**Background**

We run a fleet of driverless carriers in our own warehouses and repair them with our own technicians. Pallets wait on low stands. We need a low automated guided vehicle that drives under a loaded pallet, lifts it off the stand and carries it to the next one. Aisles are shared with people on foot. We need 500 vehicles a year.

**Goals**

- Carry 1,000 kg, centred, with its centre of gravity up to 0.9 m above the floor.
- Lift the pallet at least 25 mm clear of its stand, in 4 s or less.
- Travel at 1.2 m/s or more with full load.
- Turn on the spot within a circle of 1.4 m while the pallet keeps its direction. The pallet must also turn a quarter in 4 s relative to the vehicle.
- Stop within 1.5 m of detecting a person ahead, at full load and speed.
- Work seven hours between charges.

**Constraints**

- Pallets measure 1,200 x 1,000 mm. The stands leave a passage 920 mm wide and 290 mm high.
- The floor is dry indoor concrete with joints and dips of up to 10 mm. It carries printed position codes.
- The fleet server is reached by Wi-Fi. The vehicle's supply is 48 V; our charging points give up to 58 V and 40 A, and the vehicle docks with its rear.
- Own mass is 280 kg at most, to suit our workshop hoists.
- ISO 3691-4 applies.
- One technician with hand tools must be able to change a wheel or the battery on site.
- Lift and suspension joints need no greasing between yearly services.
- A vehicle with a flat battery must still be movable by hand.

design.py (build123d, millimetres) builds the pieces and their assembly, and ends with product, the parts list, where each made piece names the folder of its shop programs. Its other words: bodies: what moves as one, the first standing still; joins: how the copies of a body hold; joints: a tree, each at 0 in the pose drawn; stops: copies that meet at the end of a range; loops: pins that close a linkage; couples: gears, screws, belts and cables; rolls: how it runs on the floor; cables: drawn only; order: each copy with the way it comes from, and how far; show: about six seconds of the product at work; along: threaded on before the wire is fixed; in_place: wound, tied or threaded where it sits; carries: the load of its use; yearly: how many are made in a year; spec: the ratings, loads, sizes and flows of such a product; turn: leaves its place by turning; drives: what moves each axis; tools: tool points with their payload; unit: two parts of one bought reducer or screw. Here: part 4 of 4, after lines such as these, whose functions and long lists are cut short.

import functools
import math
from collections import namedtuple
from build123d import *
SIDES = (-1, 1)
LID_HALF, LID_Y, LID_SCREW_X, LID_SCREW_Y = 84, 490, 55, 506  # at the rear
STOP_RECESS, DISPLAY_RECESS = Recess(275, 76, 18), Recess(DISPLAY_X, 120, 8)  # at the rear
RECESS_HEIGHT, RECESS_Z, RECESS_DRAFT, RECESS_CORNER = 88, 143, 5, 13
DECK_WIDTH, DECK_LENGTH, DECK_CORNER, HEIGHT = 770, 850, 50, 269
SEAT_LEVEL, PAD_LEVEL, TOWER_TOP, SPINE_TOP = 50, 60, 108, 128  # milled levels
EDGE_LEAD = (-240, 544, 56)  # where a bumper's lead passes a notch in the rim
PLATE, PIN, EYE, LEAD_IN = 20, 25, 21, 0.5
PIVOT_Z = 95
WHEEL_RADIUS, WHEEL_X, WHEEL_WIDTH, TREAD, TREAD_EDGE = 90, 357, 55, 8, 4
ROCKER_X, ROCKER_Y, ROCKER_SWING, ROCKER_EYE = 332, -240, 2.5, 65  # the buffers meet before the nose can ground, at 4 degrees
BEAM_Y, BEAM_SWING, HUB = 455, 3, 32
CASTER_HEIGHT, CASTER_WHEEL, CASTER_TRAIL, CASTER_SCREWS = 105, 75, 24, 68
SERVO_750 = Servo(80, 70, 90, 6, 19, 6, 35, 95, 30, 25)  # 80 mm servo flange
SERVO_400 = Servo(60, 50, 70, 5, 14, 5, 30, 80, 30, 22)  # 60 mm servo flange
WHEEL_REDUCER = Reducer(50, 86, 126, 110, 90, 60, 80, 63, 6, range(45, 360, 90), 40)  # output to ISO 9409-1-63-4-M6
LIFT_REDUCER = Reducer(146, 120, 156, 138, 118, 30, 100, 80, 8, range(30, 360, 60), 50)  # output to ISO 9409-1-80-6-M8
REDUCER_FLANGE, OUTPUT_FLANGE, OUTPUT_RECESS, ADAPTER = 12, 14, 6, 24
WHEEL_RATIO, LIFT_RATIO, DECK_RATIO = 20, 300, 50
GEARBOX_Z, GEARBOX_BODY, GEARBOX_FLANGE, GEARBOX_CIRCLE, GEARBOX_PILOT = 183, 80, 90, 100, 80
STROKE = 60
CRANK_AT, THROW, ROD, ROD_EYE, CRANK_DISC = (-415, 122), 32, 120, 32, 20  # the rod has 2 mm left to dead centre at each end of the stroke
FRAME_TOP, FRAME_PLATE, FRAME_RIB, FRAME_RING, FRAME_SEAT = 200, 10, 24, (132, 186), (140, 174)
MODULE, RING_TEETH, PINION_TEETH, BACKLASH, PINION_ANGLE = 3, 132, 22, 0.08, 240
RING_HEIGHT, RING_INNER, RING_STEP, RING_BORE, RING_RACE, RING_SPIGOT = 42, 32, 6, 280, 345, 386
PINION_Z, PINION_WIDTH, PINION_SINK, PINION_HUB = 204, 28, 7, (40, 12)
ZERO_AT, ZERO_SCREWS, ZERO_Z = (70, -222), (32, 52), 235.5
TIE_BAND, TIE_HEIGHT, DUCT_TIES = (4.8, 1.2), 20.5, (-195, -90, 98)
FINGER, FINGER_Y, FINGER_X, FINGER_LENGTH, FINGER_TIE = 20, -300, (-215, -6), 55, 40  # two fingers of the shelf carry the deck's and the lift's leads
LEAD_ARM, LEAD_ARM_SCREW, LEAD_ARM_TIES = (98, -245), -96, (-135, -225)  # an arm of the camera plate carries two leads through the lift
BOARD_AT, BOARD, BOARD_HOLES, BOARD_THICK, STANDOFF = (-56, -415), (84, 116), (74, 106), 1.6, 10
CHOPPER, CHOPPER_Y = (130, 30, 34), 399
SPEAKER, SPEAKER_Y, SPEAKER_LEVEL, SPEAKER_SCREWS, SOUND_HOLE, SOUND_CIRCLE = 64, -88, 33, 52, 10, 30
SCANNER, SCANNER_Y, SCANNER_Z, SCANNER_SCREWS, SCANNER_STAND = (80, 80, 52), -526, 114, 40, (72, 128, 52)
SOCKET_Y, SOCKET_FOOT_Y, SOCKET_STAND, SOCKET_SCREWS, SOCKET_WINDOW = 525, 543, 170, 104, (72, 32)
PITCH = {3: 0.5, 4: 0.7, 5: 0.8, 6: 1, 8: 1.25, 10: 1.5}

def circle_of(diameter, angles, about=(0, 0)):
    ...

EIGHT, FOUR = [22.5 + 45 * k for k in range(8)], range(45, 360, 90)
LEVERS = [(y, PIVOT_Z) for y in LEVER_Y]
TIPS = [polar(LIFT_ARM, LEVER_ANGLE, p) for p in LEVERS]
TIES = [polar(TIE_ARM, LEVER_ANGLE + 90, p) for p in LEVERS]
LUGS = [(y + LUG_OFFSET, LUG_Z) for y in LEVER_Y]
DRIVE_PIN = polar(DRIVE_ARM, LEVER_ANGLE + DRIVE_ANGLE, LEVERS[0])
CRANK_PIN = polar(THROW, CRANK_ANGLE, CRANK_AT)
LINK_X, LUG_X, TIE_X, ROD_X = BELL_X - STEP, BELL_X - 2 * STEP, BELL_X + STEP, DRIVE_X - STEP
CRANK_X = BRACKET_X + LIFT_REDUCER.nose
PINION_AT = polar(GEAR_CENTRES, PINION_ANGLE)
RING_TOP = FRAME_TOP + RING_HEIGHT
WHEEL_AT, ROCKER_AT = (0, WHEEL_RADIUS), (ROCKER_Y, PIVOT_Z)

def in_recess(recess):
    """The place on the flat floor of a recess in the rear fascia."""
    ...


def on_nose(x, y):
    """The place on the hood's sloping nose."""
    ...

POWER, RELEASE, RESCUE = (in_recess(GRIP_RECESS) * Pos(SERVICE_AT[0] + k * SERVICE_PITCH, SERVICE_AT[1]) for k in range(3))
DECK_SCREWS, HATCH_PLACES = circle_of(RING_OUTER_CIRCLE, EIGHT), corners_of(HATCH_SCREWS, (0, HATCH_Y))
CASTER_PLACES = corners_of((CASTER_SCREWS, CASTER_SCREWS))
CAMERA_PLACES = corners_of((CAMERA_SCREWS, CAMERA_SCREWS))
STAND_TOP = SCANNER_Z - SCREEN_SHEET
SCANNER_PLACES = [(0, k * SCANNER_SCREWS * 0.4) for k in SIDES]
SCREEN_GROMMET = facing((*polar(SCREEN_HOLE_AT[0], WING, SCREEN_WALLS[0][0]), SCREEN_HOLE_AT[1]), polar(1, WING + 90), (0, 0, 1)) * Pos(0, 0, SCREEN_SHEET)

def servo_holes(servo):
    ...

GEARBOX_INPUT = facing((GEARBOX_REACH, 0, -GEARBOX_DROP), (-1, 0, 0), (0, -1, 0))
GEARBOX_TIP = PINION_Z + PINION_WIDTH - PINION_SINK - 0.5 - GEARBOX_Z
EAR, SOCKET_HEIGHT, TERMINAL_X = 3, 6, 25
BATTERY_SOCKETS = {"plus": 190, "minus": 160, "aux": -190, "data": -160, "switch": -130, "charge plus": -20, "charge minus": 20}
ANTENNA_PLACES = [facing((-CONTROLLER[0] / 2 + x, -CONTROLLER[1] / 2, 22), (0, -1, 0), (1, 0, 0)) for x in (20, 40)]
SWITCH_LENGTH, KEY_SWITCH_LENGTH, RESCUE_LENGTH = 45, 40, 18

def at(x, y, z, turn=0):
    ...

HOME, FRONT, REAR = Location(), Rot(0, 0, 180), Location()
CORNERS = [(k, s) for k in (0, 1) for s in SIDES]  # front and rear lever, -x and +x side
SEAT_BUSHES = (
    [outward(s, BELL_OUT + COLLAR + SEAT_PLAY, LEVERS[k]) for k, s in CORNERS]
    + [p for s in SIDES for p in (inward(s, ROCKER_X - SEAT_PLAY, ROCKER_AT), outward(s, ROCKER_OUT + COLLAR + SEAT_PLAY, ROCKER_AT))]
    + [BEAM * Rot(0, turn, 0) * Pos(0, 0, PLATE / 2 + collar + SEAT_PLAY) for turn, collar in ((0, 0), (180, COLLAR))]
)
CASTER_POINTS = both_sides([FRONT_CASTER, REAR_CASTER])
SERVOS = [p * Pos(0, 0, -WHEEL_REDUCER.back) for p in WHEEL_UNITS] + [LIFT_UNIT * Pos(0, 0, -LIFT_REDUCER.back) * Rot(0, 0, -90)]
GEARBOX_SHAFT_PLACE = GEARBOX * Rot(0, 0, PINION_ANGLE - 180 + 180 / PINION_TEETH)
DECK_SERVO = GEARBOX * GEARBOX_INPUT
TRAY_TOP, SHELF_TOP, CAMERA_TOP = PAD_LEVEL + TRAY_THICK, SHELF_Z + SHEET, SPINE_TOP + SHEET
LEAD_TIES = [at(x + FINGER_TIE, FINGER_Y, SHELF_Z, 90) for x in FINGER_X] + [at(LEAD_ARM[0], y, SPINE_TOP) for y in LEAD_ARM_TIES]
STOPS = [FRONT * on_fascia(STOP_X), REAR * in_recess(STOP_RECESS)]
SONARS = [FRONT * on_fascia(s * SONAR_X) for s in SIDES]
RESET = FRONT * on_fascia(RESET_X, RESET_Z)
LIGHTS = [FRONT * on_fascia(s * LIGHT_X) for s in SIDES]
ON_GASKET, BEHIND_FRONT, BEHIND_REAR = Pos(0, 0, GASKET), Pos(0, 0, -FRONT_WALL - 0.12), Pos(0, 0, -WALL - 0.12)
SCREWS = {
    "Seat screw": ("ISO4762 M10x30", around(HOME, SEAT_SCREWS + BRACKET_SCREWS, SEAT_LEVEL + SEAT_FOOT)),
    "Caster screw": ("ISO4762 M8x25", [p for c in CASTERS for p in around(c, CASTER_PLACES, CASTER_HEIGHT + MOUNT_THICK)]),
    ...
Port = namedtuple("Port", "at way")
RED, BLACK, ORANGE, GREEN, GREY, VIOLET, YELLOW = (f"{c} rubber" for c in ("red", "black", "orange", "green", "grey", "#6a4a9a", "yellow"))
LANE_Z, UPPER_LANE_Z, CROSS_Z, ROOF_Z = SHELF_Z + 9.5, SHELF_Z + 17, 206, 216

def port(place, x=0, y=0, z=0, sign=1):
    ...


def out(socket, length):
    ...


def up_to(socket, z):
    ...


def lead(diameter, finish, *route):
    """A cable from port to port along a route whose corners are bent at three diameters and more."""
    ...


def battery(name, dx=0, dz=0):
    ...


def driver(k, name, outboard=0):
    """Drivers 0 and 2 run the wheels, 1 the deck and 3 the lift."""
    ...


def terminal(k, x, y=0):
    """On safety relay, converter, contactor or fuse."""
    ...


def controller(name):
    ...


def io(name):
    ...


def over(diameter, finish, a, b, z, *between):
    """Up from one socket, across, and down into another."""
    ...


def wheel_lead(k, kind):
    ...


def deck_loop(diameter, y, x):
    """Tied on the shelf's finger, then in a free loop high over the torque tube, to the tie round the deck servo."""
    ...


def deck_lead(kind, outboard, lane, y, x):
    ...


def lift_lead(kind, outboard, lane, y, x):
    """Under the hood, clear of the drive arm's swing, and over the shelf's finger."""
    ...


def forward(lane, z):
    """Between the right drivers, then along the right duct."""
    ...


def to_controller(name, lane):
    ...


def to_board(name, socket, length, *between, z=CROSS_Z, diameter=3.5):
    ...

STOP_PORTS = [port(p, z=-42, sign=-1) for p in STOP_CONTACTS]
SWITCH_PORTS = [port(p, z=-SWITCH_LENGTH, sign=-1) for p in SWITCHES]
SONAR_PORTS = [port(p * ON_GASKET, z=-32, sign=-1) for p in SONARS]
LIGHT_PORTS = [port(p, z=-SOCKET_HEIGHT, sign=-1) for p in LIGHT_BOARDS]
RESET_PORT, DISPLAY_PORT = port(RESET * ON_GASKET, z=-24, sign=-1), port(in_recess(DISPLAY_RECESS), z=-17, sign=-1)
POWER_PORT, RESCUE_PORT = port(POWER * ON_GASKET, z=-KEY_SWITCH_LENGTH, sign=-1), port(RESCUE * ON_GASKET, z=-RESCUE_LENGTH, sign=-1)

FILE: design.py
RELEASE_PORTS = [port(RELEASE * ON_GASKET, 5 * s, z=-KEY_SWITCH_LENGTH, sign=-1) for s in SIDES]
CHOPPER_PORTS = [port(at(0, CHOPPER_Y, PAD_LEVEL), s * TERMINAL_X, z=CHOPPER[2] + SOCKET_HEIGHT) for s in SIDES]
GROMMET_AT = (at(0, SCANNER_Y, STAND_TOP) * SCREEN_GROMMET).position
SCANNER_PORTS = [Port(Vector(-SCANNER[0] / 2, GROMMET_AT.Y, GROMMET_AT.Z + 2.5 * s), Vector(-1, 0, 0)) for s in SIDES]
EDGE_X, EDGE_Y, EDGE_Z = EDGE_LEAD
ARM_X, ARM_END = LEAD_ARM

CABLES = [
    # 48 V
    lead(8, RED, battery("plus"), out(battery("plus"), 66), up_to(terminal(3, -TERMINAL_X), battery("plus").at.Z), terminal(3, -TERMINAL_X)),
    over(7, RED, terminal(3, TERMINAL_X), terminal(2, TERMINAL_X), 150),
    over(6, RED, terminal(2, -TERMINAL_X, -5), driver(2, "plus", -7), 190),
    over(6, RED, terminal(2, -TERMINAL_X, 5), driver(0, "plus", -7), CROSS_Z, (250, 429, CROSS_Z), (-287, 429, CROSS_Z)),
    lead(6, BLACK, battery("minus", 5), out(battery("minus", 5), 24), (190, 409, 200), (272, 409, 200), (280, 360, 200), up_to(driver(2, "minus", -7), 200), driver(2, "minus", -7)),
    lead(6, BLACK, battery("minus", -5), out(battery("minus", -5), 35), (100, 420, CROSS_Z), (-273, 420, CROSS_Z), (-273, 350, CROSS_Z), up_to(driver(0, "minus", -7), CROSS_Z), driver(0, "minus", -7)),
    *[over(6, finish, driver(k, pole, 3), driver(k + 1, pole), 186) for k in (0, 2) for pole, finish in (("plus", RED), ("minus", BLACK))],
    *[lead(7, finish, battery(pole), out(battery(pole), 69), (BATTERY_SOCKETS[pole], 490, RECESS_Z), (BATTERY_SOCKETS[pole], SOCKET_Y - 18, RECESS_Z)) for pole, finish in (("charge plus", RED), ("charge minus", BLACK))],
    lead(5, BLACK, battery("aux"), out(battery("aux"), 66), up_to(terminal(1, TERMINAL_X), battery("aux").at.Z), terminal(1, TERMINAL_X)),
    over(4, RED, CHOPPER_PORTS[1], terminal(2, -TERMINAL_X - 7), 150),
    lead(4, BLACK, CHOPPER_PORTS[0], up_to(CHOPPER_PORTS[0], 158), (130, 406, 158), out(battery("minus", 0, -7), 21), battery("minus", 0, -7)),
    lead(4, BLACK, POWER_PORT, out(POWER_PORT, 25), out(battery("switch"), 40), battery("switch")),
    # 24 V
    over(4, BLACK, terminal(1, -TERMINAL_X, -5), terminal(0, -TERMINAL_X, 12), 140),
    lead(5, BLACK, terminal(1, -TERMINAL_X, 5), up_to(terminal(1, -TERMINAL_X, 5), 212), *forward(331, UPPER_LANE_Z), *to_controller("supply", 331)),
    over(4, BLACK, terminal(0, 30, 12), terminal(2, 0, 14), CROSS_Z, (-290, 445, CROSS_Z), (300, 445, CROSS_Z)),
    lead(4, BLACK, RESCUE_PORT, out(RESCUE_PORT, 38), out(RELEASE_PORTS[1], 16), RELEASE_PORTS[1]),
    lead(4, BLACK, RELEASE_PORTS[0], out(RELEASE_PORTS[0], 40), (-316, 462, 155), up_to(terminal(0, 12, 12), 155), terminal(0, 12, 12)),
    # bus
    lead(5, VIOLET, driver(1, "bus in", -7), up_to(driver(1, "bus in", -7), 190), (-325, 262, 204), *forward(325, UPPER_LANE_Z)[1:], *to_controller("bus", 325)),
    *[over(5, VIOLET, driver(k, "bus out", 3), driver(k + 1, "bus out"), 184) for k in (0, 2)],
    over(5, VIOLET, driver(0, "bus in", -7), driver(2, "bus in", -7), ROOF_Z),
    over(5, VIOLET, driver(3, "bus in", 7), terminal(0, 18, 12), ROOF_Z, (376, 340, ROOF_Z), (340, 437, ROOF_Z), (-270, 437, ROOF_Z)),
    lead(5, VIOLET, terminal(0, 30, -12), up_to(terminal(0, 30, -12), 160), (-215, 410, 160), out(battery("data"), 25), battery("data")),
    # motors with their brakes, and encoders
    *[wheel_lead(k, kind) for k in (0, 1) for kind in ("motor", "encoder")],
    deck_lead("motor", -7, 328, FINGER_Y + 6, -48), deck_lead("encoder", 7, 336, FINGER_Y - 2, -36),
    lift_lead("motor", -7, 329, FINGER_Y + 4, -36), lift_lead("encoder", 7, 338, FINGER_Y - 4, -24),
    # stop circuit, two channels in each lead
    lead(4, YELLOW, terminal(0, 0, -12), up_to(terminal(0, 0, -12), 204), *forward(342, LANE_Z), (-342, -440, LANE_Z), (-265, -475, LANE_Z), out(STOP_PORTS[0], 18), STOP_PORTS[0]),
    lead(4, YELLOW, terminal(0, -12, -12), up_to(terminal(0, -12, -12), 204), *forward(347, LANE_Z), (-347, -450, LANE_Z), (EDGE_X, -510, LANE_Z), (EDGE_X, -510, EDGE_Z), (EDGE_X, -EDGE_Y, EDGE_Z)),
    lead(4, YELLOW, terminal(0, 6, 12), up_to(terminal(0, 6, 12), CROSS_Z), (-300, 452, CROSS_Z), (245, 452, CROSS_Z), (245, 464, 170), out(STOP_PORTS[1], 16), STOP_PORTS[1]),
    lead(4, YELLOW, terminal(0, -6, 12), up_to(terminal(0, -6, 12), 140), (-330, 478, 140), (-275, 490, 125), (EDGE_X, 515, EDGE_Z), (EDGE_X, EDGE_Y, EDGE_Z)),
    lead(4, YELLOW, terminal(0, -20, -12), up_to(terminal(0, -20, -12), 212), *forward(342.5, UPPER_LANE_Z), (-342.5, -440, UPPER_LANE_Z), (-215, -505, 180), out(RESET_PORT, 20), RESET_PORT),
    lead(4, YELLOW, terminal(0, -30, -12), up_to(terminal(0, -30, -12), 212), *forward(347.5, UPPER_LANE_Z), (-347.5, -450, UPPER_LANE_Z), (-225, -510, UPPER_LANE_Z),
         (-200, -510, SCANNER_PORTS[0].at.Z), out(SCANNER_PORTS[0], 45), SCANNER_PORTS[0]),
    # controller
    lead(5, GREY, DISPLAY_PORT, out(DISPLAY_PORT, 45), (150, 460, CROSS_Z), (-362, 463, CROSS_Z), (-354, 420, 218), *forward(337, UPPER_LANE_Z), *to_controller("display", 337)),
    lead(5, GREY, (0, 0, SPINE_TOP + 8), (0, 0, 160), (ARM_X, -40, CAMERA_TOP + 2.5), (ARM_X, ARM_END + 8, CAMERA_TOP + 2.5), (ARM_X, -275, 158), (ARM_X, -341.5, SHELF_TOP + 2.5),
         (-95, -341.5, SHELF_TOP + 2.5), (-135, -319, 190), out(controller("camera"), 32), controller("camera")),
    lead(5, GREY, SCANNER_PORTS[1], out(SCANNER_PORTS[1], 50), (-90, -504, 190), out(controller("scanner"), 25), controller("scanner")),
    to_board("controller", controller("board"), 18, (-100, -340, 208), z=208, diameter=4),
    # IO board
    to_board("lowered", SWITCH_PORTS[0], 22, (-180, -327, 156), (-180, -327, 215), (-157, -346, 215), (-90, -346, 215), z=215),
    to_board("raised", SWITCH_PORTS[1], 14, (-188, -327, 156), (-188, -327, 215), (-160, -351, 215), (-95, -351, 215), z=215),
    lead(3.5, GREY, io("zero"), up_to(io("zero"), 221), (-85, -341, 221), (-245, -341, 221), *deck_loop(3.5, FINGER_Y - 8, -27), (-27, ZERO_AT[1], 136), (*ZERO_AT, 136), SWITCH_PORTS[2]),
    to_board("speaker", Port(Vector(0, SPEAKER_Y, SPEAKER_LEVEL + 26), Vector(0, 0, 1)), 91, (ARM_X + 2, SPEAKER_Y, 142), (ARM_X + 2, -120, CAMERA_TOP + 6.3), (ARM_X + 2, ARM_END + 10, CAMERA_TOP + 6.3),
             (ARM_X + 3, -274, 162), (ARM_X + 3, -350, 184), (30, -350, CROSS_Z)),
    to_board("right light", LIGHT_PORTS[1], 16, (-310, -486, CROSS_Z), (-110, -484, CROSS_Z)),
    to_board("left light", LIGHT_PORTS[0], 16, (310, -488, CROSS_Z), (100, -488, 210), z=210),
    to_board("right sonar", SONAR_PORTS[1], 16, (-100, -516, 202), (-56, -497, CROSS_Z)),
    to_board("left sonar", SONAR_PORTS[0], 16, (108, -505, CROSS_Z), (-43, -495, CROSS_Z)),
]

# ================================================================ product
def n(piece, *numbers):
    return [f"{piece}-{k}" for k in numbers]


def run(piece, first, count):
    return n(piece, *range(first, first + count))


def made(folder, material, finish, **more):
    return {"folder": folder, "material": material, "finish": finish, **more}


def bought(name, finish, grams, *threads, **more):
    return {"bought": name, "finish": finish, "grams": grams, **({"threads": [t for some in threads for t in some]} if threads else {}), **more}


def threads(size, places, z0, z1, male=False, pitch=None, place=HOME):
    return [{"male": male, "d": size, "pitch": pitch or PITCH[size], "from": list((place * Pos(*p, z0)).position), "to": list((place * Pos(*p, z1)).position)} for p in places]


def reducer_pieces(prefix, name, unit, grams):
    return {
        f"{prefix} case": bought(name, "aluminium", grams[0], threads(6, servo_holes(SERVO_750), -unit.back, 15 - unit.back)),
        f"{prefix} input": bought(name, "steel", grams[1]),
        f"{prefix} output": bought(name, "steel", grams[2], threads(unit.screw, circle_of(unit.holes, unit.angles), unit.nose, unit.nose - OUTPUT_FLANGE)),
    }


def servo_pieces(prefix, name, grams):
    return {f"{prefix} {part}": bought(name, finish, g) for part, finish, g in zip(("stator", "rotor", "brake", "encoder"), ("black paint", "steel", "dark grey paint", "black plastic"), grams)}


def servo(prefix, k):
    return [f"{prefix} {part}-{k}" for part in ("stator", "rotor", "brake", "encoder")]


def reducer(prefix, k):
    return [f"{prefix} reducer {part}-{k}" for part in ("case", "input", "output")]


def hinge(name, on, moves, point, axis, **more):
    return {"name": name, "type": "hinge", "on": on, "moves": moves, "at": list(point), "axis": axis, **more}


def put(copies, way=None, travel=250):
    return {"put": copies, **({"from": list(way), "travel": travel} if way else {})}


def group(name, *steps):
    return {"group": name, "steps": list(steps)}


def normal(place, sign=1):
    return list(Plane(place).z_dir * sign)


X, Y, UP, DOWN, AXIS = [1, 0, 0], [0, 1, 0], [0, 0, 1], [0, 0, -1], [(0, 0)]
HANDS = dict(zip(SIDES, ("right", "left")))
CASTER_NAMES = ["front right", "front left", "rear right", "rear left"]
LEVER_NAMES = ("front lever", "rear lever")
STEEL, ZINC, DARK, SHEET_STEEL = "structural steel S355", "zinc steel", "#2c2d2f paint", "steel DC01"
CASTER_UNIT = "twin-wheel swivel caster 75 mm, polyurethane, 400 kg"
DECK_REDUCER = "right-angle planetary reducer 50:1, size 90, 120 N m, 190 peak, tapered output bearings for 4 kN radial, keyed shaft 20"
BALL_JOINT_UNIT = "maintenance-free spherical plain bearing GE 25 UK, PTFE-lined"
SLEWING_RING = "sealed four-point slewing ring bearing 280 x 402 x 42, outer gear module 3, 132 teeth"


def x_way(side):
    return [side, 0, 0]


def seat_group(k):
    return group(f"seat {k}", put(n("Bearing seat", k)), put(n("Bush", k), normal(SEAT_BUSHES[k - 1], -1), 30))


def seat_steps(k):
    return [seat_group(k), put([f"@seat {k}"], normal(SEAT_BUSHES[k - 1]), 30)]


def caster_steps(k):
    return [put([f"Caster {part}-{k}" for part in ("plate", "fork", "wheels")], DOWN, 60), put(run("Caster screw", 4 * k - 3, 4), UP, 60)]


def rocker_steps(k, s):
    return [group(
        f"rocker {k}", put(n("Rocker", k)), put(n("Caster mount", k), DOWN, 60), put(n("Rocker pivot", k), x_way(s), 50), *seat_steps(3 + 2 * k), *seat_steps(4 + 2 * k), *caster_steps(k),
        put(reducer("Wheel", k), x_way(-s), 100), put(run("Reducer screw", 8 * k - 7, 8), x_way(-s), 70), put(servo("Servo", k), x_way(-s), 50), put(run("Servo screw", 4 * k - 3, 4), x_way(-s), 180),
    ), put([f"@rocker {k}"], UP)]


def lever_steps(k):
    steps = [put(n("Torque tube", k + 1))] + [put(["Drive cheek-1"], X, 100), put(["Drive arm-1"], X, 70)] * (k == 0)
    ends = list(zip((2 * k + 1, 2 * k + 2), SIDES))
    steps += [put(n("Bell crank", i), x_way(s), 30) for i, s in ends]
    for i, s in ends:
        steps += [put(n("Lever pivot", i), x_way(s), 30), *seat_steps(i),
                  group(f"link {i}", put(n("Lift link", i)), put(n("Bush", 10 + i), x_way(s), 30), put(n("Bush", 14 + i), x_way(-s), 30)), put([f"@link {i}"], UP, 150),
                  put(n("Link pin", i), x_way(-s), 50), put(n("Circlip", i), x_way(s), 30)]
    return [group(LEVER_NAMES[k], *steps), put([f"@{LEVER_NAMES[k]}"], UP)]


def tie_steps(k, s):
    return [group(f"tie {k}", put(n("Tie rod", k)), put(n("Bush", 18 + k, 20 + k), x_way(-s), 30), put(n("Link pin", 8 + k, 10 + k), x_way(s), 50)),
            {"put": [f"@tie {k}"], "path": [[25 * s, 0, 0], [0, 0, 150]]}, {"put": n("Circlip", 8 + k, 10 + k), "path": [[-10 * s, 0, 0], [0, 0, 150]]}]


def light_steps(k):
    back = normal(LIGHTS[k - 1], -1)
    return [put(n("Light strip", k), back, 20), put(n("Light board", k), back, 20), put(run("Light screw", 2 * k - 1, 2), back, 20)]


def panel_steps(gasket, outer, inner, place, *rings):
    return [*[put([ring], normal(place), 10) for ring in (gasket, *rings)], put([outer], normal(place), 45), put([inner], normal(place, -1), 35)]


product = {
    "name": "Underride pallet-lifting AGV, 1000 kg",
    "yearly": 500,
    "pieces": {
        "Chassis": made("chassis", "aluminium A356", DARK),
        "Bearing seat": made("bearing_seat", STEEL, ZINC),
        "Rocker": made("rocker", STEEL, DARK),
        "Caster beam": made("caster_beam", STEEL, DARK),
        "Caster mount": made("caster_mount", STEEL, DARK),
        "Rocker pivot": made("rocker_pivot", "case-hardening steel 16MnCr5", "steel"),
        "Wheel core": made("wheel_core", "cast iron", DARK),
        "Tyre": made("tyre", "TPU", "#303133 rubber"),  # polyurethane of 93 Shore A, moulded onto the primed core
        "Wheel cap": made("wheel_cap", "aluminium 5052-H32", "#232426 paint"),
        "Torque tube": made("torque_tube", STEEL, "grey paint"),
        "Bell crank": made("bell_crank", STEEL, "grey paint"),
        "Drive arm": made("drive_arm", STEEL, "grey paint"),
        "Drive cheek": made("drive_cheek", STEEL, "grey paint"),
        "Drive pin": made("drive_pin", "case-hardening steel 16MnCr5", "steel"),
        "Lever pivot": made("lever_pivot", "case-hardening steel 16MnCr5", "steel"),
        "Lift link": made("lift_link", STEEL, ZINC),
        "Tie rod": made("tie_rod", STEEL, ZINC),
        "Link pin": made("link_pin", "case-hardening steel 16MnCr5", "steel"),
        "Lift bracket": made("lift_bracket", "ductile iron", "grey paint"),
        "Crank": made("crank", "alloy steel 42CrMo4", "blackened steel"),
        "Connecting rod": made("connecting_rod", STEEL, ZINC),
        "Guide post": made("guide_post", "steel C45", "steel"),
        "End washer": made("end_washer", "free-cutting steel 11SMnPb30", ZINC),
        "Lift frame": made("lift_frame", "ductile iron", DARK),
        "Pinion": made("pinion", "case-hardening steel 16MnCr5", "steel"),
        "Pinion guard": made("pinion_guard", "ABS", "yellow plastic"),
        "Zero bracket": made("zero_bracket", SHEET_STEEL, ZINC),
        "Deck": made("deck", "aluminium A356", "#1c1d1e paint"),
        "Deck pad": made("deck_pad", "rubber NBR", "#4c4d4e rubber"),
        "Hatch": made("hatch", "aluminium 5052-H32", "#77797b paint"),
        "Hood pillar": made("hood_pillar", "aluminium 6061-T6", "aluminium"),
        "Shelf pillar": made("shelf_pillar", "aluminium 6061-T6", "aluminium"),
        "Shelf": made("shelf", SHEET_STEEL, ZINC),
        "Cable duct": made("cable_duct", SHEET_STEEL, ZINC),
        "Heat plate": made("heat_plate", "aluminium 5052-H32", "aluminium"),
        "Camera plate": made("camera_plate", SHEET_STEEL, ZINC),
        "Scanner stand": made("scanner_stand", SHEET_STEEL, DARK),
        "Scanner screen": made("scanner_screen", SHEET_STEEL, "#101012 paint"),
        "Socket stand": made("socket_stand", SHEET_STEEL, DARK),
        "IO board": made("io_board", "FR4", "green"),
        "Light board": made("light_board", "FR4", "white"),
        "Side band": made("side_band", "ABS", "#ec5b32 paint"),
        "Front hood": made("front_hood", "ABS", "#38393b paint"),
        "Rear hood": made("rear_hood", "ABS", "#38393b paint"),
        "Port lid": made("port_lid", "ABS", "#38393b paint"),
        "Front fascia": made("front_fascia", "ABS", "#0c0c0e plastic"),
        "Rear fascia": made("rear_fascia", "ABS", "#1a1a1c plastic"),
        "Wheel arch": made("wheel_arch", "ABS", "#28292b plastic"),
        "Light strip": made("light_strip", "PC", "#f0805e plastic"),
        # wrapped bushes and dowels are sold oversize for H7 bores, and are drawn at their nominal size
        "Bush": bought("PTFE-lined flanged bronze bush ISO 3547 25x28x21.5", "bronze", 26, material="phosphor bronze"),
        "Guide bush": bought("PTFE-lined bronze bush ISO 3547 30x34x60", "bronze", 98, material="phosphor bronze"),
        "Circlip": bought("circlip DIN 471 22x1.2", "blackened steel", 1.5, material="spring steel", flexible=True),
        "Dowel": {"bought": "ISO2338 8x20"},
        "Wheel dowel": {"bought": "ISO2338 6x16"},
        "Crank washer": bought("support washer DIN 988 25x35x2", "steel", 7, material="spring steel"),
        "Key": bought("parallel key DIN 6885 A 6x6x28", "steel", 8),
        "Buffer": bought("rubber buffer 20x15 with M6 stud", "black rubber", 12, threads(6, AXIS, 0, -12, True), material="rubber"),  # its stud is steel
        "Cover washer": bought("large washer ISO 7093 M5", ZINC, 1.5, material="steel"),
        "Grommet": bought("rubber grommet, hole 18, bore 14, sheet 1.5", "black rubber", 1, material="rubber"),
        "Cable tie": bought("cable tie 4.8x200", "black plastic", 1.3, material="PA6", flexible=True),
        "Lead tie": bought("cable tie 4.8x120", "black plastic", 0.8, material="PA6", flexible=True),
        "Servo tie": bought("cable tie 4.8x300", "black plastic", 2, material="PA6", flexible=True),
        "Pad plug": bought("rubber cover cap 19x3 for a 5 mm hexagon socket", "#4c4d4e rubber", 1, material="rubber NBR"),
        "Joint ball": bought(BALL_JOINT_UNIT, "steel", 60),
        "Joint ring": bought(BALL_JOINT_UNIT, "steel", 55),
        "Inner ring": bought(SLEWING_RING, "steel", 7600),
        "Gear ring": bought(SLEWING_RING, "steel", 7200, threads(8, DECK_SCREWS, RING_HEIGHT, RING_HEIGHT - 18)),
        "Caster plate": bought(CASTER_UNIT, ZINC, 680, threads(8, CASTER_PLACES, CASTER_HEIGHT, CASTER_HEIGHT - 10)),
        "Caster fork": bought(CASTER_UNIT, ZINC, 650),
        "Caster wheels": bought(CASTER_UNIT, "#55575a plastic", 620),
        **reducer_pieces("Wheel reducer", "planetary wheel reducer 20:1 with tapered output bearings and lip seal, 700 kg", WHEEL_REDUCER, (2500, 300, 1700)),
        # the connecting rod puts 11 kN and 700 N m of tilt on the lift reducer's main bearings
        **reducer_pieces("Lift reducer", "cycloidal reducer 300:1 with input stage, 450 N m, 1000 peak, angular-contact main bearings for 12.5 kN radial and 1660 N m of tilt", LIFT_REDUCER, (7600, 450, 1900)),
        "Deck reducer case": bought(DECK_REDUCER, "aluminium", 2300, threads(6, circle_of(GEARBOX_CIRCLE, FOUR), 0, -14), threads(5, servo_holes(SERVO_400), 0, 15, place=GEARBOX_INPUT)),
        "Deck reducer input": bought(DECK_REDUCER, "steel", 180),
        "Deck reducer output": bought(DECK_REDUCER, "steel", 1000, threads(8, AXIS, GEARBOX_TIP, GEARBOX_TIP - 17)),
        **servo_pieces("Servo", "servo motor 48 V 750 W 2.39 N m 3000 rpm with 24 V brake and encoder", (1900, 950, 600, 150)),
        **servo_pieces("Deck servo", "servo motor 48 V 400 W 1.27 N m 3000 rpm with 24 V brake and encoder", (900, 430, 330, 90)),
        "Servo driver": bought("servo driver 48 V 25 A, 60 A peak, CAN, with quick-stop input, safe torque off, brake output and brake release input", "black paint", 620),
        "Contactor": bought("DC contactor 48 V 150 A with precharge, 24 V coil", "black plastic", 420),
        "Main fuse": bought("slow fuse 100 A 80 V in holder", "red plastic", 110),
        "Safety relay": bought("two-channel safety relay 24 V with edge and OSSD inputs, monitored reset, instant and delayed outputs", "yellow plastic", 230),
        "Brake chopper": bought("brake chopper 60 V with 1.5 ohm resistor, 4 kJ a stop", "aluminium", 300),
        "Converter": bought("DC-DC converter 48 V to 24 V 150 W, fused", "aluminium", 260),
        "Battery": bought("LiFePO4 battery 48 V 40 Ah, 80 A, 160 A for 10 s, with BMS protection, thermistor, isolator, main relay and charge relay", "#30486a paint", 18000, material="steel"),
        "Controller": bought("vehicle controller 24 V 20 W with IMU, CAN, RS-485, Ethernet and Wi-Fi", "blackened steel", 520, *[threads(6, AXIS, 0, 6, True, 0.7, p) for p in ANTENNA_PLACES], material="aluminium"),
        "Antenna": bought("Wi-Fi stub antenna, SMA", "black plastic", 6, threads(6, AXIS, 0, 6.5, pitch=0.7)),  # the thread is 1/4-36 UNS
        "Earthing strap": bought("earthing strap, stainless wire rope 2.5 x 130 with M5 ring lug", "steel", 5, material="stainless steel 304", flexible=True),
        "Standoff": bought("hexagon spacer M3x10, male-female", "brass", 2, threads(3, AXIS, 0, -6, True), threads(3, AXIS, STANDOFF, STANDOFF - 7), material="brass"),
        "Floor camera": bought("code-reading camera 24 V 5 W with ring light", "black paint", 260, threads(4, CAMERA_PLACES, 0, -8)),
        "Speaker": bought("speaker 8 ohm 3 W", "black plastic", 80),
        "Laser scanner": bought("safety laser scanner 24 V 4 W, IEC 61496 type 3, PL d, 3 m protective field, two OSSD outputs", "#1e2024 plastic", 670, threads(4, SCANNER_PLACES, 0, 8)),
        "Charging socket": bought("floating charging socket 58 V 40 A, two poles", "black plastic", 160),
        "Display": bought("touch display 3.9 inch 24 V 2 W", "#5a78d8 plastic", 110),
        "Bumper edge": bought("safety switch edge 24 V, EPDM profile 15x38, bent to shape", "#222325 rubber", 520, material="rubber EPDM"),
        "Stop button": bought("emergency stop button 22 mm: latching mushroom head that works the contact block", "#d0302a plastic", 25, threads(22, AXIS, 0, -18, True, 1)),
        "Stop bezel": bought("bezel ring 44 for a 22 mm stop button", "#c9c4b4 plastic", 3, material="PA6"),
        "Stop contacts": bought("contact block with ring nut for stop button, two NC, 24 V 3 A", "black plastic", 35, threads(22, AXIS, 0, -16, pitch=1)),
        "Ultrasonic sensor": bought("ultrasonic sensor M18 24 V", "#e6e6e2 plastic", 25, threads(18, AXIS, 0, -32, True, 1)),
        "Reset button": bought("push button 12 mm 24 V", "#55575a plastic", 8, threads(12, AXIS, 0, -24, True, 1)),
        "Power switch": bought("key switch 22 mm, off and on, key comes out when off, 60 V 2 A", "black plastic", 45, threads(22, AXIS, 0, -KEY_SWITCH_LENGTH, True, 1)),
        "Release switch": bought("key switch 22 mm, one changeover and two NC, 24 V 3 A", "black plastic", 45, threads(22, AXIS, 0, -KEY_SWITCH_LENGTH, True, 1)),
        "Rescue socket": bought("keyed panel socket M12, two poles, 24 V 4 A", "black plastic", 10, threads(12, AXIS, 0, -RESCUE_LENGTH, True, 1)),
        "Panel nut": bought("panel nut M22x1", "black plastic", 2, threads(22, AXIS, 0, 4, pitch=1)),
        **{f"{name} gasket": bought(f"flat rubber panel washer for M{size}", "black rubber", 0.3, material="rubber NBR") for name, size in (("Stop", 22), ("Sensor", 18), ("Reset", 12))},
        # set by slots and nuts, they mark the lift's ends and the deck's zero; the encoders count on from there. In its last 3 mm the lift's driver holds the crank to 250 N m
        "Proximity switch": bought("inductive proximity switch M12 24 V, 4 mm range", "nickel", 25, threads(12, AXIS, -0.5, -SWITCH_LENGTH, True, 1)),
        "Switch nut": bought("sensor nut M12x1", "nickel", 4, threads(12, AXIS, 0, 4, pitch=1)),
        "Sensor nut": bought("sensor nut M18x1", "black plastic", 2, threads(18, AXIS, 0, 4, pitch=1)),
        "Light screw": {"bought": "TAPPING 2.9x9.5"},
        # cap screws are class 12.9, the others 10.9; all but those that hold plastics or the hatch go in with threadlocker, which is no join here
        **{name: {"bought": size, **({"finish": "blackened steel"} if name in ("Cap screw", "Arch screw", "Lid screw") else {})} for name, (size, places) in SCREWS.items()},
    },
    "bodies": {
        "chassis": ["Chassis-1"],
        **{name: copies for k, s in enumerate(SIDES, 1) for name, copies in {
            f"{HANDS[s]} rocker": [f"{p}-{k}" for p in ("Rocker", "Rocker pivot", "Caster mount", "Caster plate", "Wheel reducer case", "Servo stator", "Servo brake", "Servo encoder")]
            + run("Caster screw", 4 * k - 3, 4) + run("Reducer screw", 8 * k - 7, 8) + run("Servo screw", 4 * k - 3, 4),
            f"{HANDS[s]} wheel": [f"{p}-{k}" for p in ("Wheel core", "Wheel dowel", "Tyre", "Wheel cap", "Wheel reducer output")] + run("Wheel screw", 4 * k - 3, 4) + run("Cap screw", 3 * k - 2, 3),
            f"{HANDS[s]} rotor": [f"Servo rotor-{k}", f"Wheel reducer input-{k}"],
            f"{HANDS[s]} tie rod": [f"Tie rod-{k}"] + n("Bush", 18 + k, 20 + k),
        }.items()},
        "beam": ["Caster beam-1", "Rocker pivot-3"] + n("Caster mount", 3, 4) + n("Caster plate", 3, 4) + run("Caster screw", 9, 8),
        **{f"{name} fork": n("Caster fork", k) for k, name in enumerate(CASTER_NAMES, 1)},
        **{f"{name} caster": n("Caster wheels", k) for k, name in enumerate(CASTER_NAMES, 1)},
        "front lever": ["Torque tube-1", "Drive arm-1", "Drive cheek-1", "Drive pin-1"] + n("Bell crank", 1, 2) + n("Lever pivot", 1, 2) + n("Link pin", 1, 2, 9, 10) + n("Circlip", 1, 2, 9, 10, 13),
        "rear lever": ["Torque tube-2"] + n("Bell crank", 3, 4) + n("Lever pivot", 3, 4) + n("Link pin", 3, 4, 11, 12) + n("Circlip", 3, 4, 11, 12),
        **{f"{name} link": n("Lift link", k) + n("Bush", 10 + k, 14 + k) for k, name in enumerate(CASTER_NAMES, 1)},
        "crank": ["Crank-1", "Lift reducer output-1", "Dowel-5", "Crank washer-1", "Joint ball-1", "End washer-5", "End screw-5"] + run("Crank screw", 1, 6),
        "lift rotor": ["Servo rotor-3", "Lift reducer input-1"],
        "connecting rod": ["Connecting rod-1", "Joint ring-1", "Bush-23"],
        "lift frame": ["Lift frame-1", "Inner ring-1", "Deck reducer case-1", "Deck servo stator-1", "Deck servo brake-1", "Deck servo encoder-1", "Zero bracket-1", "Proximity switch-3"]
        + run("Guide bush", 1, 4) + n("Dowel", 1, 2) + run("Link pin", 5, 4) + run("Circlip", 5, 4) + run("Ring screw", 1, 8) + run("Gearbox screw", 1, 4) + run("Deck servo screw", 1, 4)
        + n("Switch nut", 5, 6) + run("Bracket screw", 22, 4) + ["Pinion guard-1", "Servo tie-1"],
        "deck": ["Deck-1", "Gear ring-1", "Deck pad-1", "Hatch-1", "Zero target-1"] + run("Deck screw", 1, 8) + run("Pad plug", 1, 8) + run("Hatch screw", 1, 4),
        "pinion": ["Pinion-1", "Deck reducer output-1", "Key-1", "End washer-6", "End screw-6"],
        "deck rotor": ["Deck servo rotor-1", "Deck reducer input-1"],
    },
    "joins": [
        # MAG fillet welds, in jigs that take the plates by their laser-cut holes; all bores of a weldment are cut afterwards
        *[[f"Caster mount-{k}", carrier, "weld"] for k, carrier in enumerate(("Rocker-1", "Rocker-2", "Caster beam-1", "Caster beam-1"), 1)],
        *[[f"Bell crank-{i}", f"Torque tube-{k + 1}", "weld"] for i, (k, s) in enumerate(CORNERS, 1)],
        *[[arm, "Torque tube-1", "weld"] for arm in ("Drive arm-1", "Drive cheek-1")],
        *[[f"Bush-{k}", eye, "press"] for k, eye in enumerate(run("Bearing seat", 1, 10) + run("Lift link", 1, 4) * 2 + n("Tie rod", 1, 2, 1, 2) + ["Connecting rod-1"], 1)],
        *[[f"Rocker pivot-{k}", carrier, "press"] for k, carrier in enumerate(("Rocker-1", "Rocker-2", "Caster beam-1"), 1)],
        *[[f"Lever pivot-{k}", f"Bell crank-{k}", "press"] for k in range(1, 5)],
        *[[f"Link pin-{k}", eye, "press"] for k, eye in enumerate(run("Bell crank", 1, 4) + ["Lift frame-1"] * 4 + run("Bell crank", 1, 4), 1)],
        ["Drive pin-1", "Drive arm-1", "press"],
        *[[f"Guide post-{k}", "Chassis-1", "press"] for k in range(1, 5)],
        *[[f"Guide bush-{k}", "Lift frame-1", "press"] for k in range(1, 5)],
        *[[f"Dowel-{k}", host, "press"] for k, host in enumerate(["Inner ring-1"] * 2 + ["Chassis-1"] * 2 + ["Crank-1"], 1)],
        *[[f"Wheel dowel-{k}", f"Wheel core-{k}", "press"] for k in (1, 2)],
        *[[f"Pad plug-{k}", f"Deck screw-{k}", "press"] for k in range(1, 9)],
        ["Joint ring-1", "Connecting rod-1", "press"],
        *[[f"Tyre-{k}", f"Wheel core-{k}", "overmould"] for k in (1, 2)],
        # each cover is bonded from hood, band and fascia with methacrylate
        *[[f"Side band-{k}", f"{end} {piece}-1", "glue"] for k, end in ((1, "Front"), (2, "Rear")) for piece in ("hood", "fascia")],
        *[[f"{end} fascia-1", f"{end} hood-1", "glue"] for end in ("Front", "Rear")],
        *[[f"Light strip-{k}", "Front fascia-1", "glue"] for k in (1, 2)],
        # pad, bumpers and display are self-adhesive, and peel off
        ["Deck pad-1", "Deck-1", "glue"],
        *[[f"Bumper edge-{k}", "Chassis-1", "glue"] for k in (1, 2)],
        ["Display-1", "Rear fascia-1", "glue"],
        *[[f"Cable tie-{k + 1}", f"Cable duct-{k % 2 + 1}", "tie"] for k in range(2 * len(DUCT_TIES))],
        *[[f"Lead tie-{k}", host, "tie"] for k, host in enumerate(["Shelf-1"] * 2 + ["Camera plate-1"] * 2, 1)],
        ["Servo tie-1", "Deck servo stator-1", "tie"],
    ],
    "joints": [
        {"name": "lift", "type": "slide", "on": "chassis", "moves": "lift frame", "at": [0, 0, FRAME_TOP], "axis": UP, "range": [0, STROKE]},
        hinge("deck", "lift frame", "deck", (0, 0, RING_TOP), UP),
        hinge("pinion", "lift frame", "pinion", (*PINION_AT, PINION_Z), UP),
        hinge("deck rotor", "lift frame", "deck rotor", DECK_SERVO.position, X),
        *[joint for s in SIDES for joint in (
            hinge(f"{HANDS[s]} rocker", "chassis", f"{HANDS[s]} rocker", (s * (ROCKER_X + PLATE / 2), *ROCKER_AT), X, range=[-ROCKER_SWING, ROCKER_SWING], holds_by="load"),
            hinge(f"{HANDS[s]} wheel", f"{HANDS[s]} rocker", f"{HANDS[s]} wheel", (s * (WHEEL_X + WHEEL_WIDTH / 2), *WHEEL_AT), X),
            hinge(f"{HANDS[s]} rotor", f"{HANDS[s]} rocker", f"{HANDS[s]} rotor", (s * (ROCKER_X - WHEEL_REDUCER.back), *WHEEL_AT), X))],
        hinge("beam", "chassis", "beam", (0, BEAM_Y, PIVOT_Z), Y, range=[-BEAM_SWING, BEAM_SWING], holds_by="load"),
        *[joint for name, (x, y), carrier in zip(CASTER_NAMES, CASTER_POINTS, ("right rocker", "left rocker", "beam", "beam")) for joint in (
            hinge(f"{name} swivel", carrier, f"{name} fork", (x, y, CASTER_HEIGHT - 15), UP),
            hinge(f"{name} caster", f"{name} fork", f"{name} caster", (x, y + CASTER_TRAIL, CASTER_WHEEL / 2), X))],
        *[hinge(name, "chassis", name, (0, *p), X) for name, p in zip(LEVER_NAMES, LEVERS)],
        *[hinge(f"{name} link", LEVER_NAMES[k], f"{name} link", (s * (LINK_X + PLATE / 2), *TIPS[k]), X) for name, (k, s) in zip(CASTER_NAMES, CORNERS)],
        *[hinge(f"{HANDS[s]} tie rod", "front lever", f"{HANDS[s]} tie rod", (s * (TIE_X + PLATE / 2), *TIES[0]), X) for s in SIDES],
        hinge("crank", "chassis", "crank", (CRANK_X, *CRANK_AT), X),
        hinge("connecting rod", "crank", "connecting rod", (ROD_X + PLATE / 2, *CRANK_PIN), X),
        hinge("lift rotor", "chassis", "lift rotor", SERVOS[2].position, X),
    ],
    "loops": [
        *[{"between": [f"{name} link", "lift frame"], "at": [s * (LINK_X + PLATE / 2), *LUGS[k]], "axis": X} for name, (k, s) in zip(CASTER_NAMES, CORNERS)],
        *[{"between": [f"{HANDS[s]} tie rod", "rear lever"], "at": [s * (TIE_X + PLATE / 2), *TIES[1]], "axis": X} for s in SIDES],
        {"between": ["connecting rod", "front lever"], "at": [ROD_X + PLATE / 2, *DRIVE_PIN], "axis": X},
    ],
    "couples": [
        *[{"follows": f"{HANDS[s]} rotor", "drive": f"{HANDS[s]} wheel", "ratio": WHEEL_RATIO, "between": reducer("Wheel", k)[1:], "unit": True} for k, s in enumerate(SIDES, 1)],
        {"follows": "lift rotor", "drive": "crank", "ratio": LIFT_RATIO, "between": reducer("Lift", 1)[1:], "unit": True},
        {"follows": "pinion", "drive": "deck", "ratio": -RING_TEETH / PINION_TEETH, "between": ["Pinion-1", "Gear ring-1"]},
        {"follows": "deck rotor", "drive": "pinion", "ratio": DECK_RATIO, "between": reducer("Deck", 1)[1:], "unit": True},
    ],
    "stops": [
        {"joint": "lift", "at": 0, "between": ["Lift frame-1", "Chassis-1"]},
        {"joint": "lift", "at": STROKE, "between": ["Lift frame-1", "End washer-1"]},
        *[{"joint": f"{HANDS[s]} rocker", "at": way * ROCKER_SWING, "between": [f"Rocker-{k}", f"Buffer-{k + 1 - way}"]} for k, s in enumerate(SIDES, 1) for way in SIDES],
        *[{"joint": "beam", "at": s * BEAM_SWING, "between": ["Caster beam-1", f"Buffer-{k}"]} for k, s in enumerate(SIDES, 5)],
    ],
    "drives": [
        *[{"joint": f"{HANDS[s]} wheel", "by": servo("Servo", k)[:2], "rated": 44, "peak": 130, "speed": 900, "brake": True} for k, s in enumerate(SIDES, 1)],
        # the motor turns the crank: the force is that at mid-stroke, where it is least, and the speed is the stroke's mean
        {"joint": "lift", "by": servo("Servo", 3)[:2], "rated": 13000, "peak": 20000, "speed": 22, "brake": True},
        {"joint": "deck", "by": servo("Deck servo", 1)[:2], "rated": 325, "peak": 650, "speed": 60, "brake": True},
    ],
    "tools": [{"on": "Deck pad-1", "at": [0, 0, HEIGHT], "payload_kg": 1000}],
    "carries": [{"on": ["Deck pad-1"], "newtons": 9810}],
    "rolls": {"along": [0, -1, 0], "wheels": [[f"{HANDS[s]} wheel", f"Tyre-{k}"] for k, s in enumerate(SIDES, 1)] + [[f"{name} caster", f"Caster wheels-{k}"] for k, name in enumerate(CASTER_NAMES, 1)]},

    # Power: the key switch at the rear holds the battery's main relay; off, all its outlets are dead. The isolator under the hatch is for work on the harness.
    # 48 V rail: battery (40 Ah, 80 A, 160 A for 10 s) - main fuse (100 A, slow) - contactor - four drivers, 16 mm2 to the contactor and 10 mm2 on; the minus runs straight back.
    #   Drivers 1 and 3 run the right and left wheel, 4 the lift (each 21 A, 60 A peak), 2 the deck (11 A, 33 A peak). The lift runs only at a standstill, so the rail
    #   carries 53 A, 153 A at most. The brake chopper takes the 1.2 kJ of a loaded stop when the battery can't. The orange lead to each
    #   servo carries its three phases and its 24 V brake (0.5 A), the green one its encoder (5 V from the driver).
    # Charging, 58 V 40 A: socket - the battery's charge relay, which stays open until the robot has docked. The brake chopper switches in above this, at 60 V.
    # 24 V rail, 6 A: the battery's fused outlet - converter - safety relay (0.8 A with the contactor's coil and the scanner) and controller (1.4 A). The controller feeds
    #   camera and display in their data leads, and the IO board in its RS-485 lead; that feeds lights, ultrasonic sensors, proximity switches and speaker.
    # Violet bus: CAN, 24 V for logic and brakes (2.8 A), quick stop, safe torque off and brake release, controller - drivers 2, 1, 3, 4 - safety relay - battery.
    # Yellow stop leads: the scanner's two OSSDs (field 1.6 m at full speed), both buttons and both bumper edges open the safety relay; only the reset button, on its own
    #   lead, closes it again. Stop category 1: the instant outputs make the motors brake at 1 m/s2, and 1.5 s later the delayed ones drop the contactor, the drivers' torque and
    #   the brake supply, so the brakes only hold. The robot turns on the spot and drives forward; it backs only into its charger, at 0.1 m/s, which the rear edge covers.
    # Brake release: the second key switch opens the stop circuit and feeds both wheel brakes (1 A) from the 24 V rail, or from a pack on the rescue socket.
    "cables": CABLES,
    "order": [
        put(["Chassis-1"]),
        put(run("Guide post", 1, 4) + run("Buffer", 1, 6) + n("Dowel", 3, 4) + ["Speaker-1"], UP), put(run("Unit screw", 21, 4), UP),
        *[step for k, s in enumerate(SIDES, 1) for step in rocker_steps(k, s)],
        group("beam", put(["Caster beam-1"]), put(n("Caster mount", 3, 4), DOWN, 60), put(["Rocker pivot-3"], Y, 50), *seat_steps(9), *seat_steps(10), *caster_steps(3), *caster_steps(4)),
        put(["@beam"], UP),
        group("lift drive", put(["Lift bracket-1"]), put(reducer("Lift", 1), x_way(-1), 110), put(run("Reducer screw", 17, 8), x_way(-1), 170), put(servo("Servo", 3), x_way(-1), 50),
              put(run("Servo screw", 9, 4), x_way(-1), 180), group("crank", put(["Crank-1"]), put(["Dowel-5"], x_way(-1), 20)), put(["@crank"], X, 60),
              put(run("Crank screw", 1, 6), X, 60), put(["Crank washer-1"], X, 30)),
        put(["@lift drive"], UP),
        *lever_steps(0), *lever_steps(1),
        put(run("Seat screw", 1, 26), UP),
        group("rod", put(["Connecting rod-1"]), put(["Joint ring-1", "Joint ball-1"], X, 30), put(["Bush-23"], X, 30)),
        {"put": ["@rod"], "turn": {"at": [0, *CRANK_PIN], "axis": X, "angle": 50}, "path": [[24, 0, 0], [0, 0, 150]]},
        {"put": ["End washer-5"], "path": [[10, 0, 0], [0, 0, 150]]}, {"put": ["End screw-5"], "path": [[25, 0, 0], [0, 0, 150]]},
        {"put": ["Drive pin-1"], "path": [[-52, 0, 0], [0, 0, 150]]}, {"put": ["Circlip-13"], "path": [[10, 0, 0], [0, 0, 150]]},
        group("camera", put(["Camera plate-1"]), put(["Floor camera-1"], DOWN, 20), put(run("Unit screw", 17, 4), UP, 40)),
        put(["@camera"], UP), put(run("Bracket screw", 1, 5), UP),
        group("lift frame", put(["Lift frame-1"]), put(run("Guide bush", 1, 4), DOWN, 70),
              group("deck reducer", put(reducer("Deck", 1)), put(["Key-1"], Plane(GEARBOX_SHAFT_PLACE).x_dir, 30)), put(["@deck reducer"], DOWN, 120), put(run("Gearbox screw", 1, 4), UP, 50),
              {"put": servo("Deck servo", 1), "path": [[35, 0, 0], [0, 0, -80]]}, {"put": run("Deck servo screw", 1, 4), "path": [[160, 0, 0], [0, 0, -80]]}),
        put(["@lift frame"], UP),
        put(run("End washer", 1, 4), UP), put(run("End screw", 1, 4), UP),
        *[step for i, (k, s) in enumerate(CORNERS, 5) for step in ({"put": n("Link pin", i), "path": [[53 * s, 0, 0], [0, 0, 150]]}, put(n("Circlip", i), x_way(-s), 8))],
        *[step for k, s in enumerate(SIDES, 1) for step in tie_steps(k, s)],
        group("slewing ring", put(["Inner ring-1", "Gear ring-1"]), put(n("Dowel", 1, 2), DOWN, 20)), put(["@slewing ring"], UP), put(run("Ring screw", 1, 8), UP),
        put(["Pinion-1"], UP), put(["End washer-6"], UP), put(["End screw-6"], UP), put(["Pinion guard-1"], UP), put(n("Bracket screw", 24, 25), UP),
        group("zero switch", put(["Zero bracket-1"]), put(["Proximity switch-3"], UP, 30), put(["Switch nut-5"], UP, 40), put(["Switch nut-6"], DOWN, 30)),
        put(["@zero switch"], UP), put(n("Bracket screw", 22, 23), UP),
        put(run("Hood pillar", 1, 8) + run("Shelf pillar", 1, 8), UP),
        group("shelf", put(["Shelf-1"]), put(run("Standoff", 1, 4) + ["Controller-1"], UP, 40), put(["IO board-1"], UP, 40), put(run("Board screw", 1, 4) + run("Sheet screw", 1, 4), UP, 50),
              put(n("Antenna", 1, 2), [0, -1, 0], 30), put(n("Proximity switch", 1, 2), X, 30), put(n("Switch nut", 1, 3), x_way(-1), 30), put(n("Switch nut", 2, 4), X, 40)),
        put(["@shelf"], UP), put(n("Cable duct", 1, 2) + n("Heat plate", 1, 2), UP), put(run("Plate screw", 1, 8), UP),
        {"put": ["Earthing strap-1"], "in_place": "threaded"}, put(["Bracket screw-26"], UP),
        group("scanner", put(["Scanner stand-1"]), put(["Scanner screen-1"], UP, 20), put(["Grommet-1"], normal(SCREEN_GROMMET), 10), put(["Laser scanner-1"], UP, 100), put(n("Scanner screw", 1, 2), DOWN, 60)),
        group("socket", put(["Socket stand-1"]), put(["Charging socket-1"], Y, 40), put(run("Sheet screw", 5, 4), Y, 40)),
        put(["@scanner"], UP), put(["@socket"], UP), put(["Brake chopper-1"], UP), put(run("Bracket screw", 6, 16), UP),
        put(run("Servo driver", 1, 4) + ["Contactor-1", "Main fuse-1", "Safety relay-1", "Converter-1"], UP), put(run("Unit screw", 1, 16), UP),
        # in service it lifts straight out once deck and rear cover are off; or it leaves backward under the raised deck, with the socket stand (two screws) and the cross leads off
        put(["Battery-1"], UP), put(run("Battery screw", 1, 4), UP), {"put": run("Cable tie", 1, 2 * len(DUCT_TIES)) + run("Lead tie", 1, len(LEAD_TIES)) + ["Servo tie-1"], "in_place": "tied"},
        *[step for k, s in enumerate(SIDES, 1) for step in (
            group(f"wheel {k}", put(n("Wheel core", k)), {"put": n("Tyre", k), "in_place": "poured"}, put(n("Wheel dowel", k), x_way(-s), 50)), put([f"@wheel {k}"], x_way(s), 70),
            put(run("Wheel screw", 4 * k - 3, 4), x_way(s), 40), put(n("Wheel cap", k), x_way(s), 20), put(run("Cap screw", 3 * k - 2, 3), x_way(s), 20))],
        put(["Bumper edge-1"], [0, -1, 0]), put(["Bumper edge-2"], Y),
        group("rear cover", put(["Side band-2"]), put(["Rear hood-1"], DOWN, 200), put(["Rear fascia-1"], [0, -1, 0], 600),
              *panel_steps("Stop gasket-2", "Stop button-2", "Stop contacts-2", STOPS[1]), put(["Display-1"], normal(in_recess(DISPLAY_RECESS)), 40),
              *panel_steps("Stop gasket-3", "Power switch-1", "Panel nut-1", POWER), *panel_steps("Stop gasket-4", "Release switch-1", "Panel nut-2", RELEASE),
              *panel_steps("Reset gasket-2", "Rescue socket-1", "Switch nut-8", RESCUE)),
        group("front cover", put(["Side band-1"]), put(["Front hood-1"], DOWN, 200), put(["Front fascia-1"], Y, 600), *light_steps(1), *light_steps(2),
              *panel_steps("Stop gasket-1", "Stop button-1", "Stop contacts-1", STOPS[0], "Stop bezel-1"), *panel_steps("Reset gasket-1", "Reset button-1", "Switch nut-7", RESET),
              *[step for k in (1, 2) for step in panel_steps(f"Sensor gasket-{k}", f"Ultrasonic sensor-{k}", f"Sensor nut-{k}", SONARS[k - 1])]),
        # in service the deck stays on: raised, it leaves 65 mm for a key on the cover screws, and the covers slide off lengthwise.
        # If the lift is dead, the pad's plugs come out and the deck is unscrewed first
        put(["@rear cover"], Y, 620), put(["@front cover"], [0, -1, 0], 620), put(run("Cover washer", 1, 8), UP, 30), put(run("Cover screw", 1, 8), UP),
        put(["Port lid-1"], UP, 60), put(n("Lid screw", 1, 2), normal(on_nose(0, LID_Y)), 40),
        *[step for k, s in enumerate(SIDES, 1) for step in (put(n("Wheel arch", k), x_way(s), 30), put(run("Arch screw", 2 * k - 1, 2), x_way(s), 30))],
        group("deck", put(["Deck-1"]), put(["Zero target-1"], DOWN, 20)),
        put(["@deck"], UP, 60), put(run("Deck screw", 1, 8), UP, 60), put(["Deck pad-1"], UP, 30), put(run("Pad plug", 1, 8), UP, 30), put(["Hatch-1"], UP, 30), put(run("Hatch screw", 1, 4), UP, 30),
    ],
    "show": [
        {"move": {"roll": 500}, "seconds": 1.2},
        {"move": {"lift": STROKE}, "seconds": 2.8},
        {"move": {"deck": 90}, "seconds": 1.8},
        {"move": {"roll": 1000}, "seconds": 1.6},
    ],
    "spec": {"size": [1180, 830, 269], "grams": 247000, "volts": 48},
}
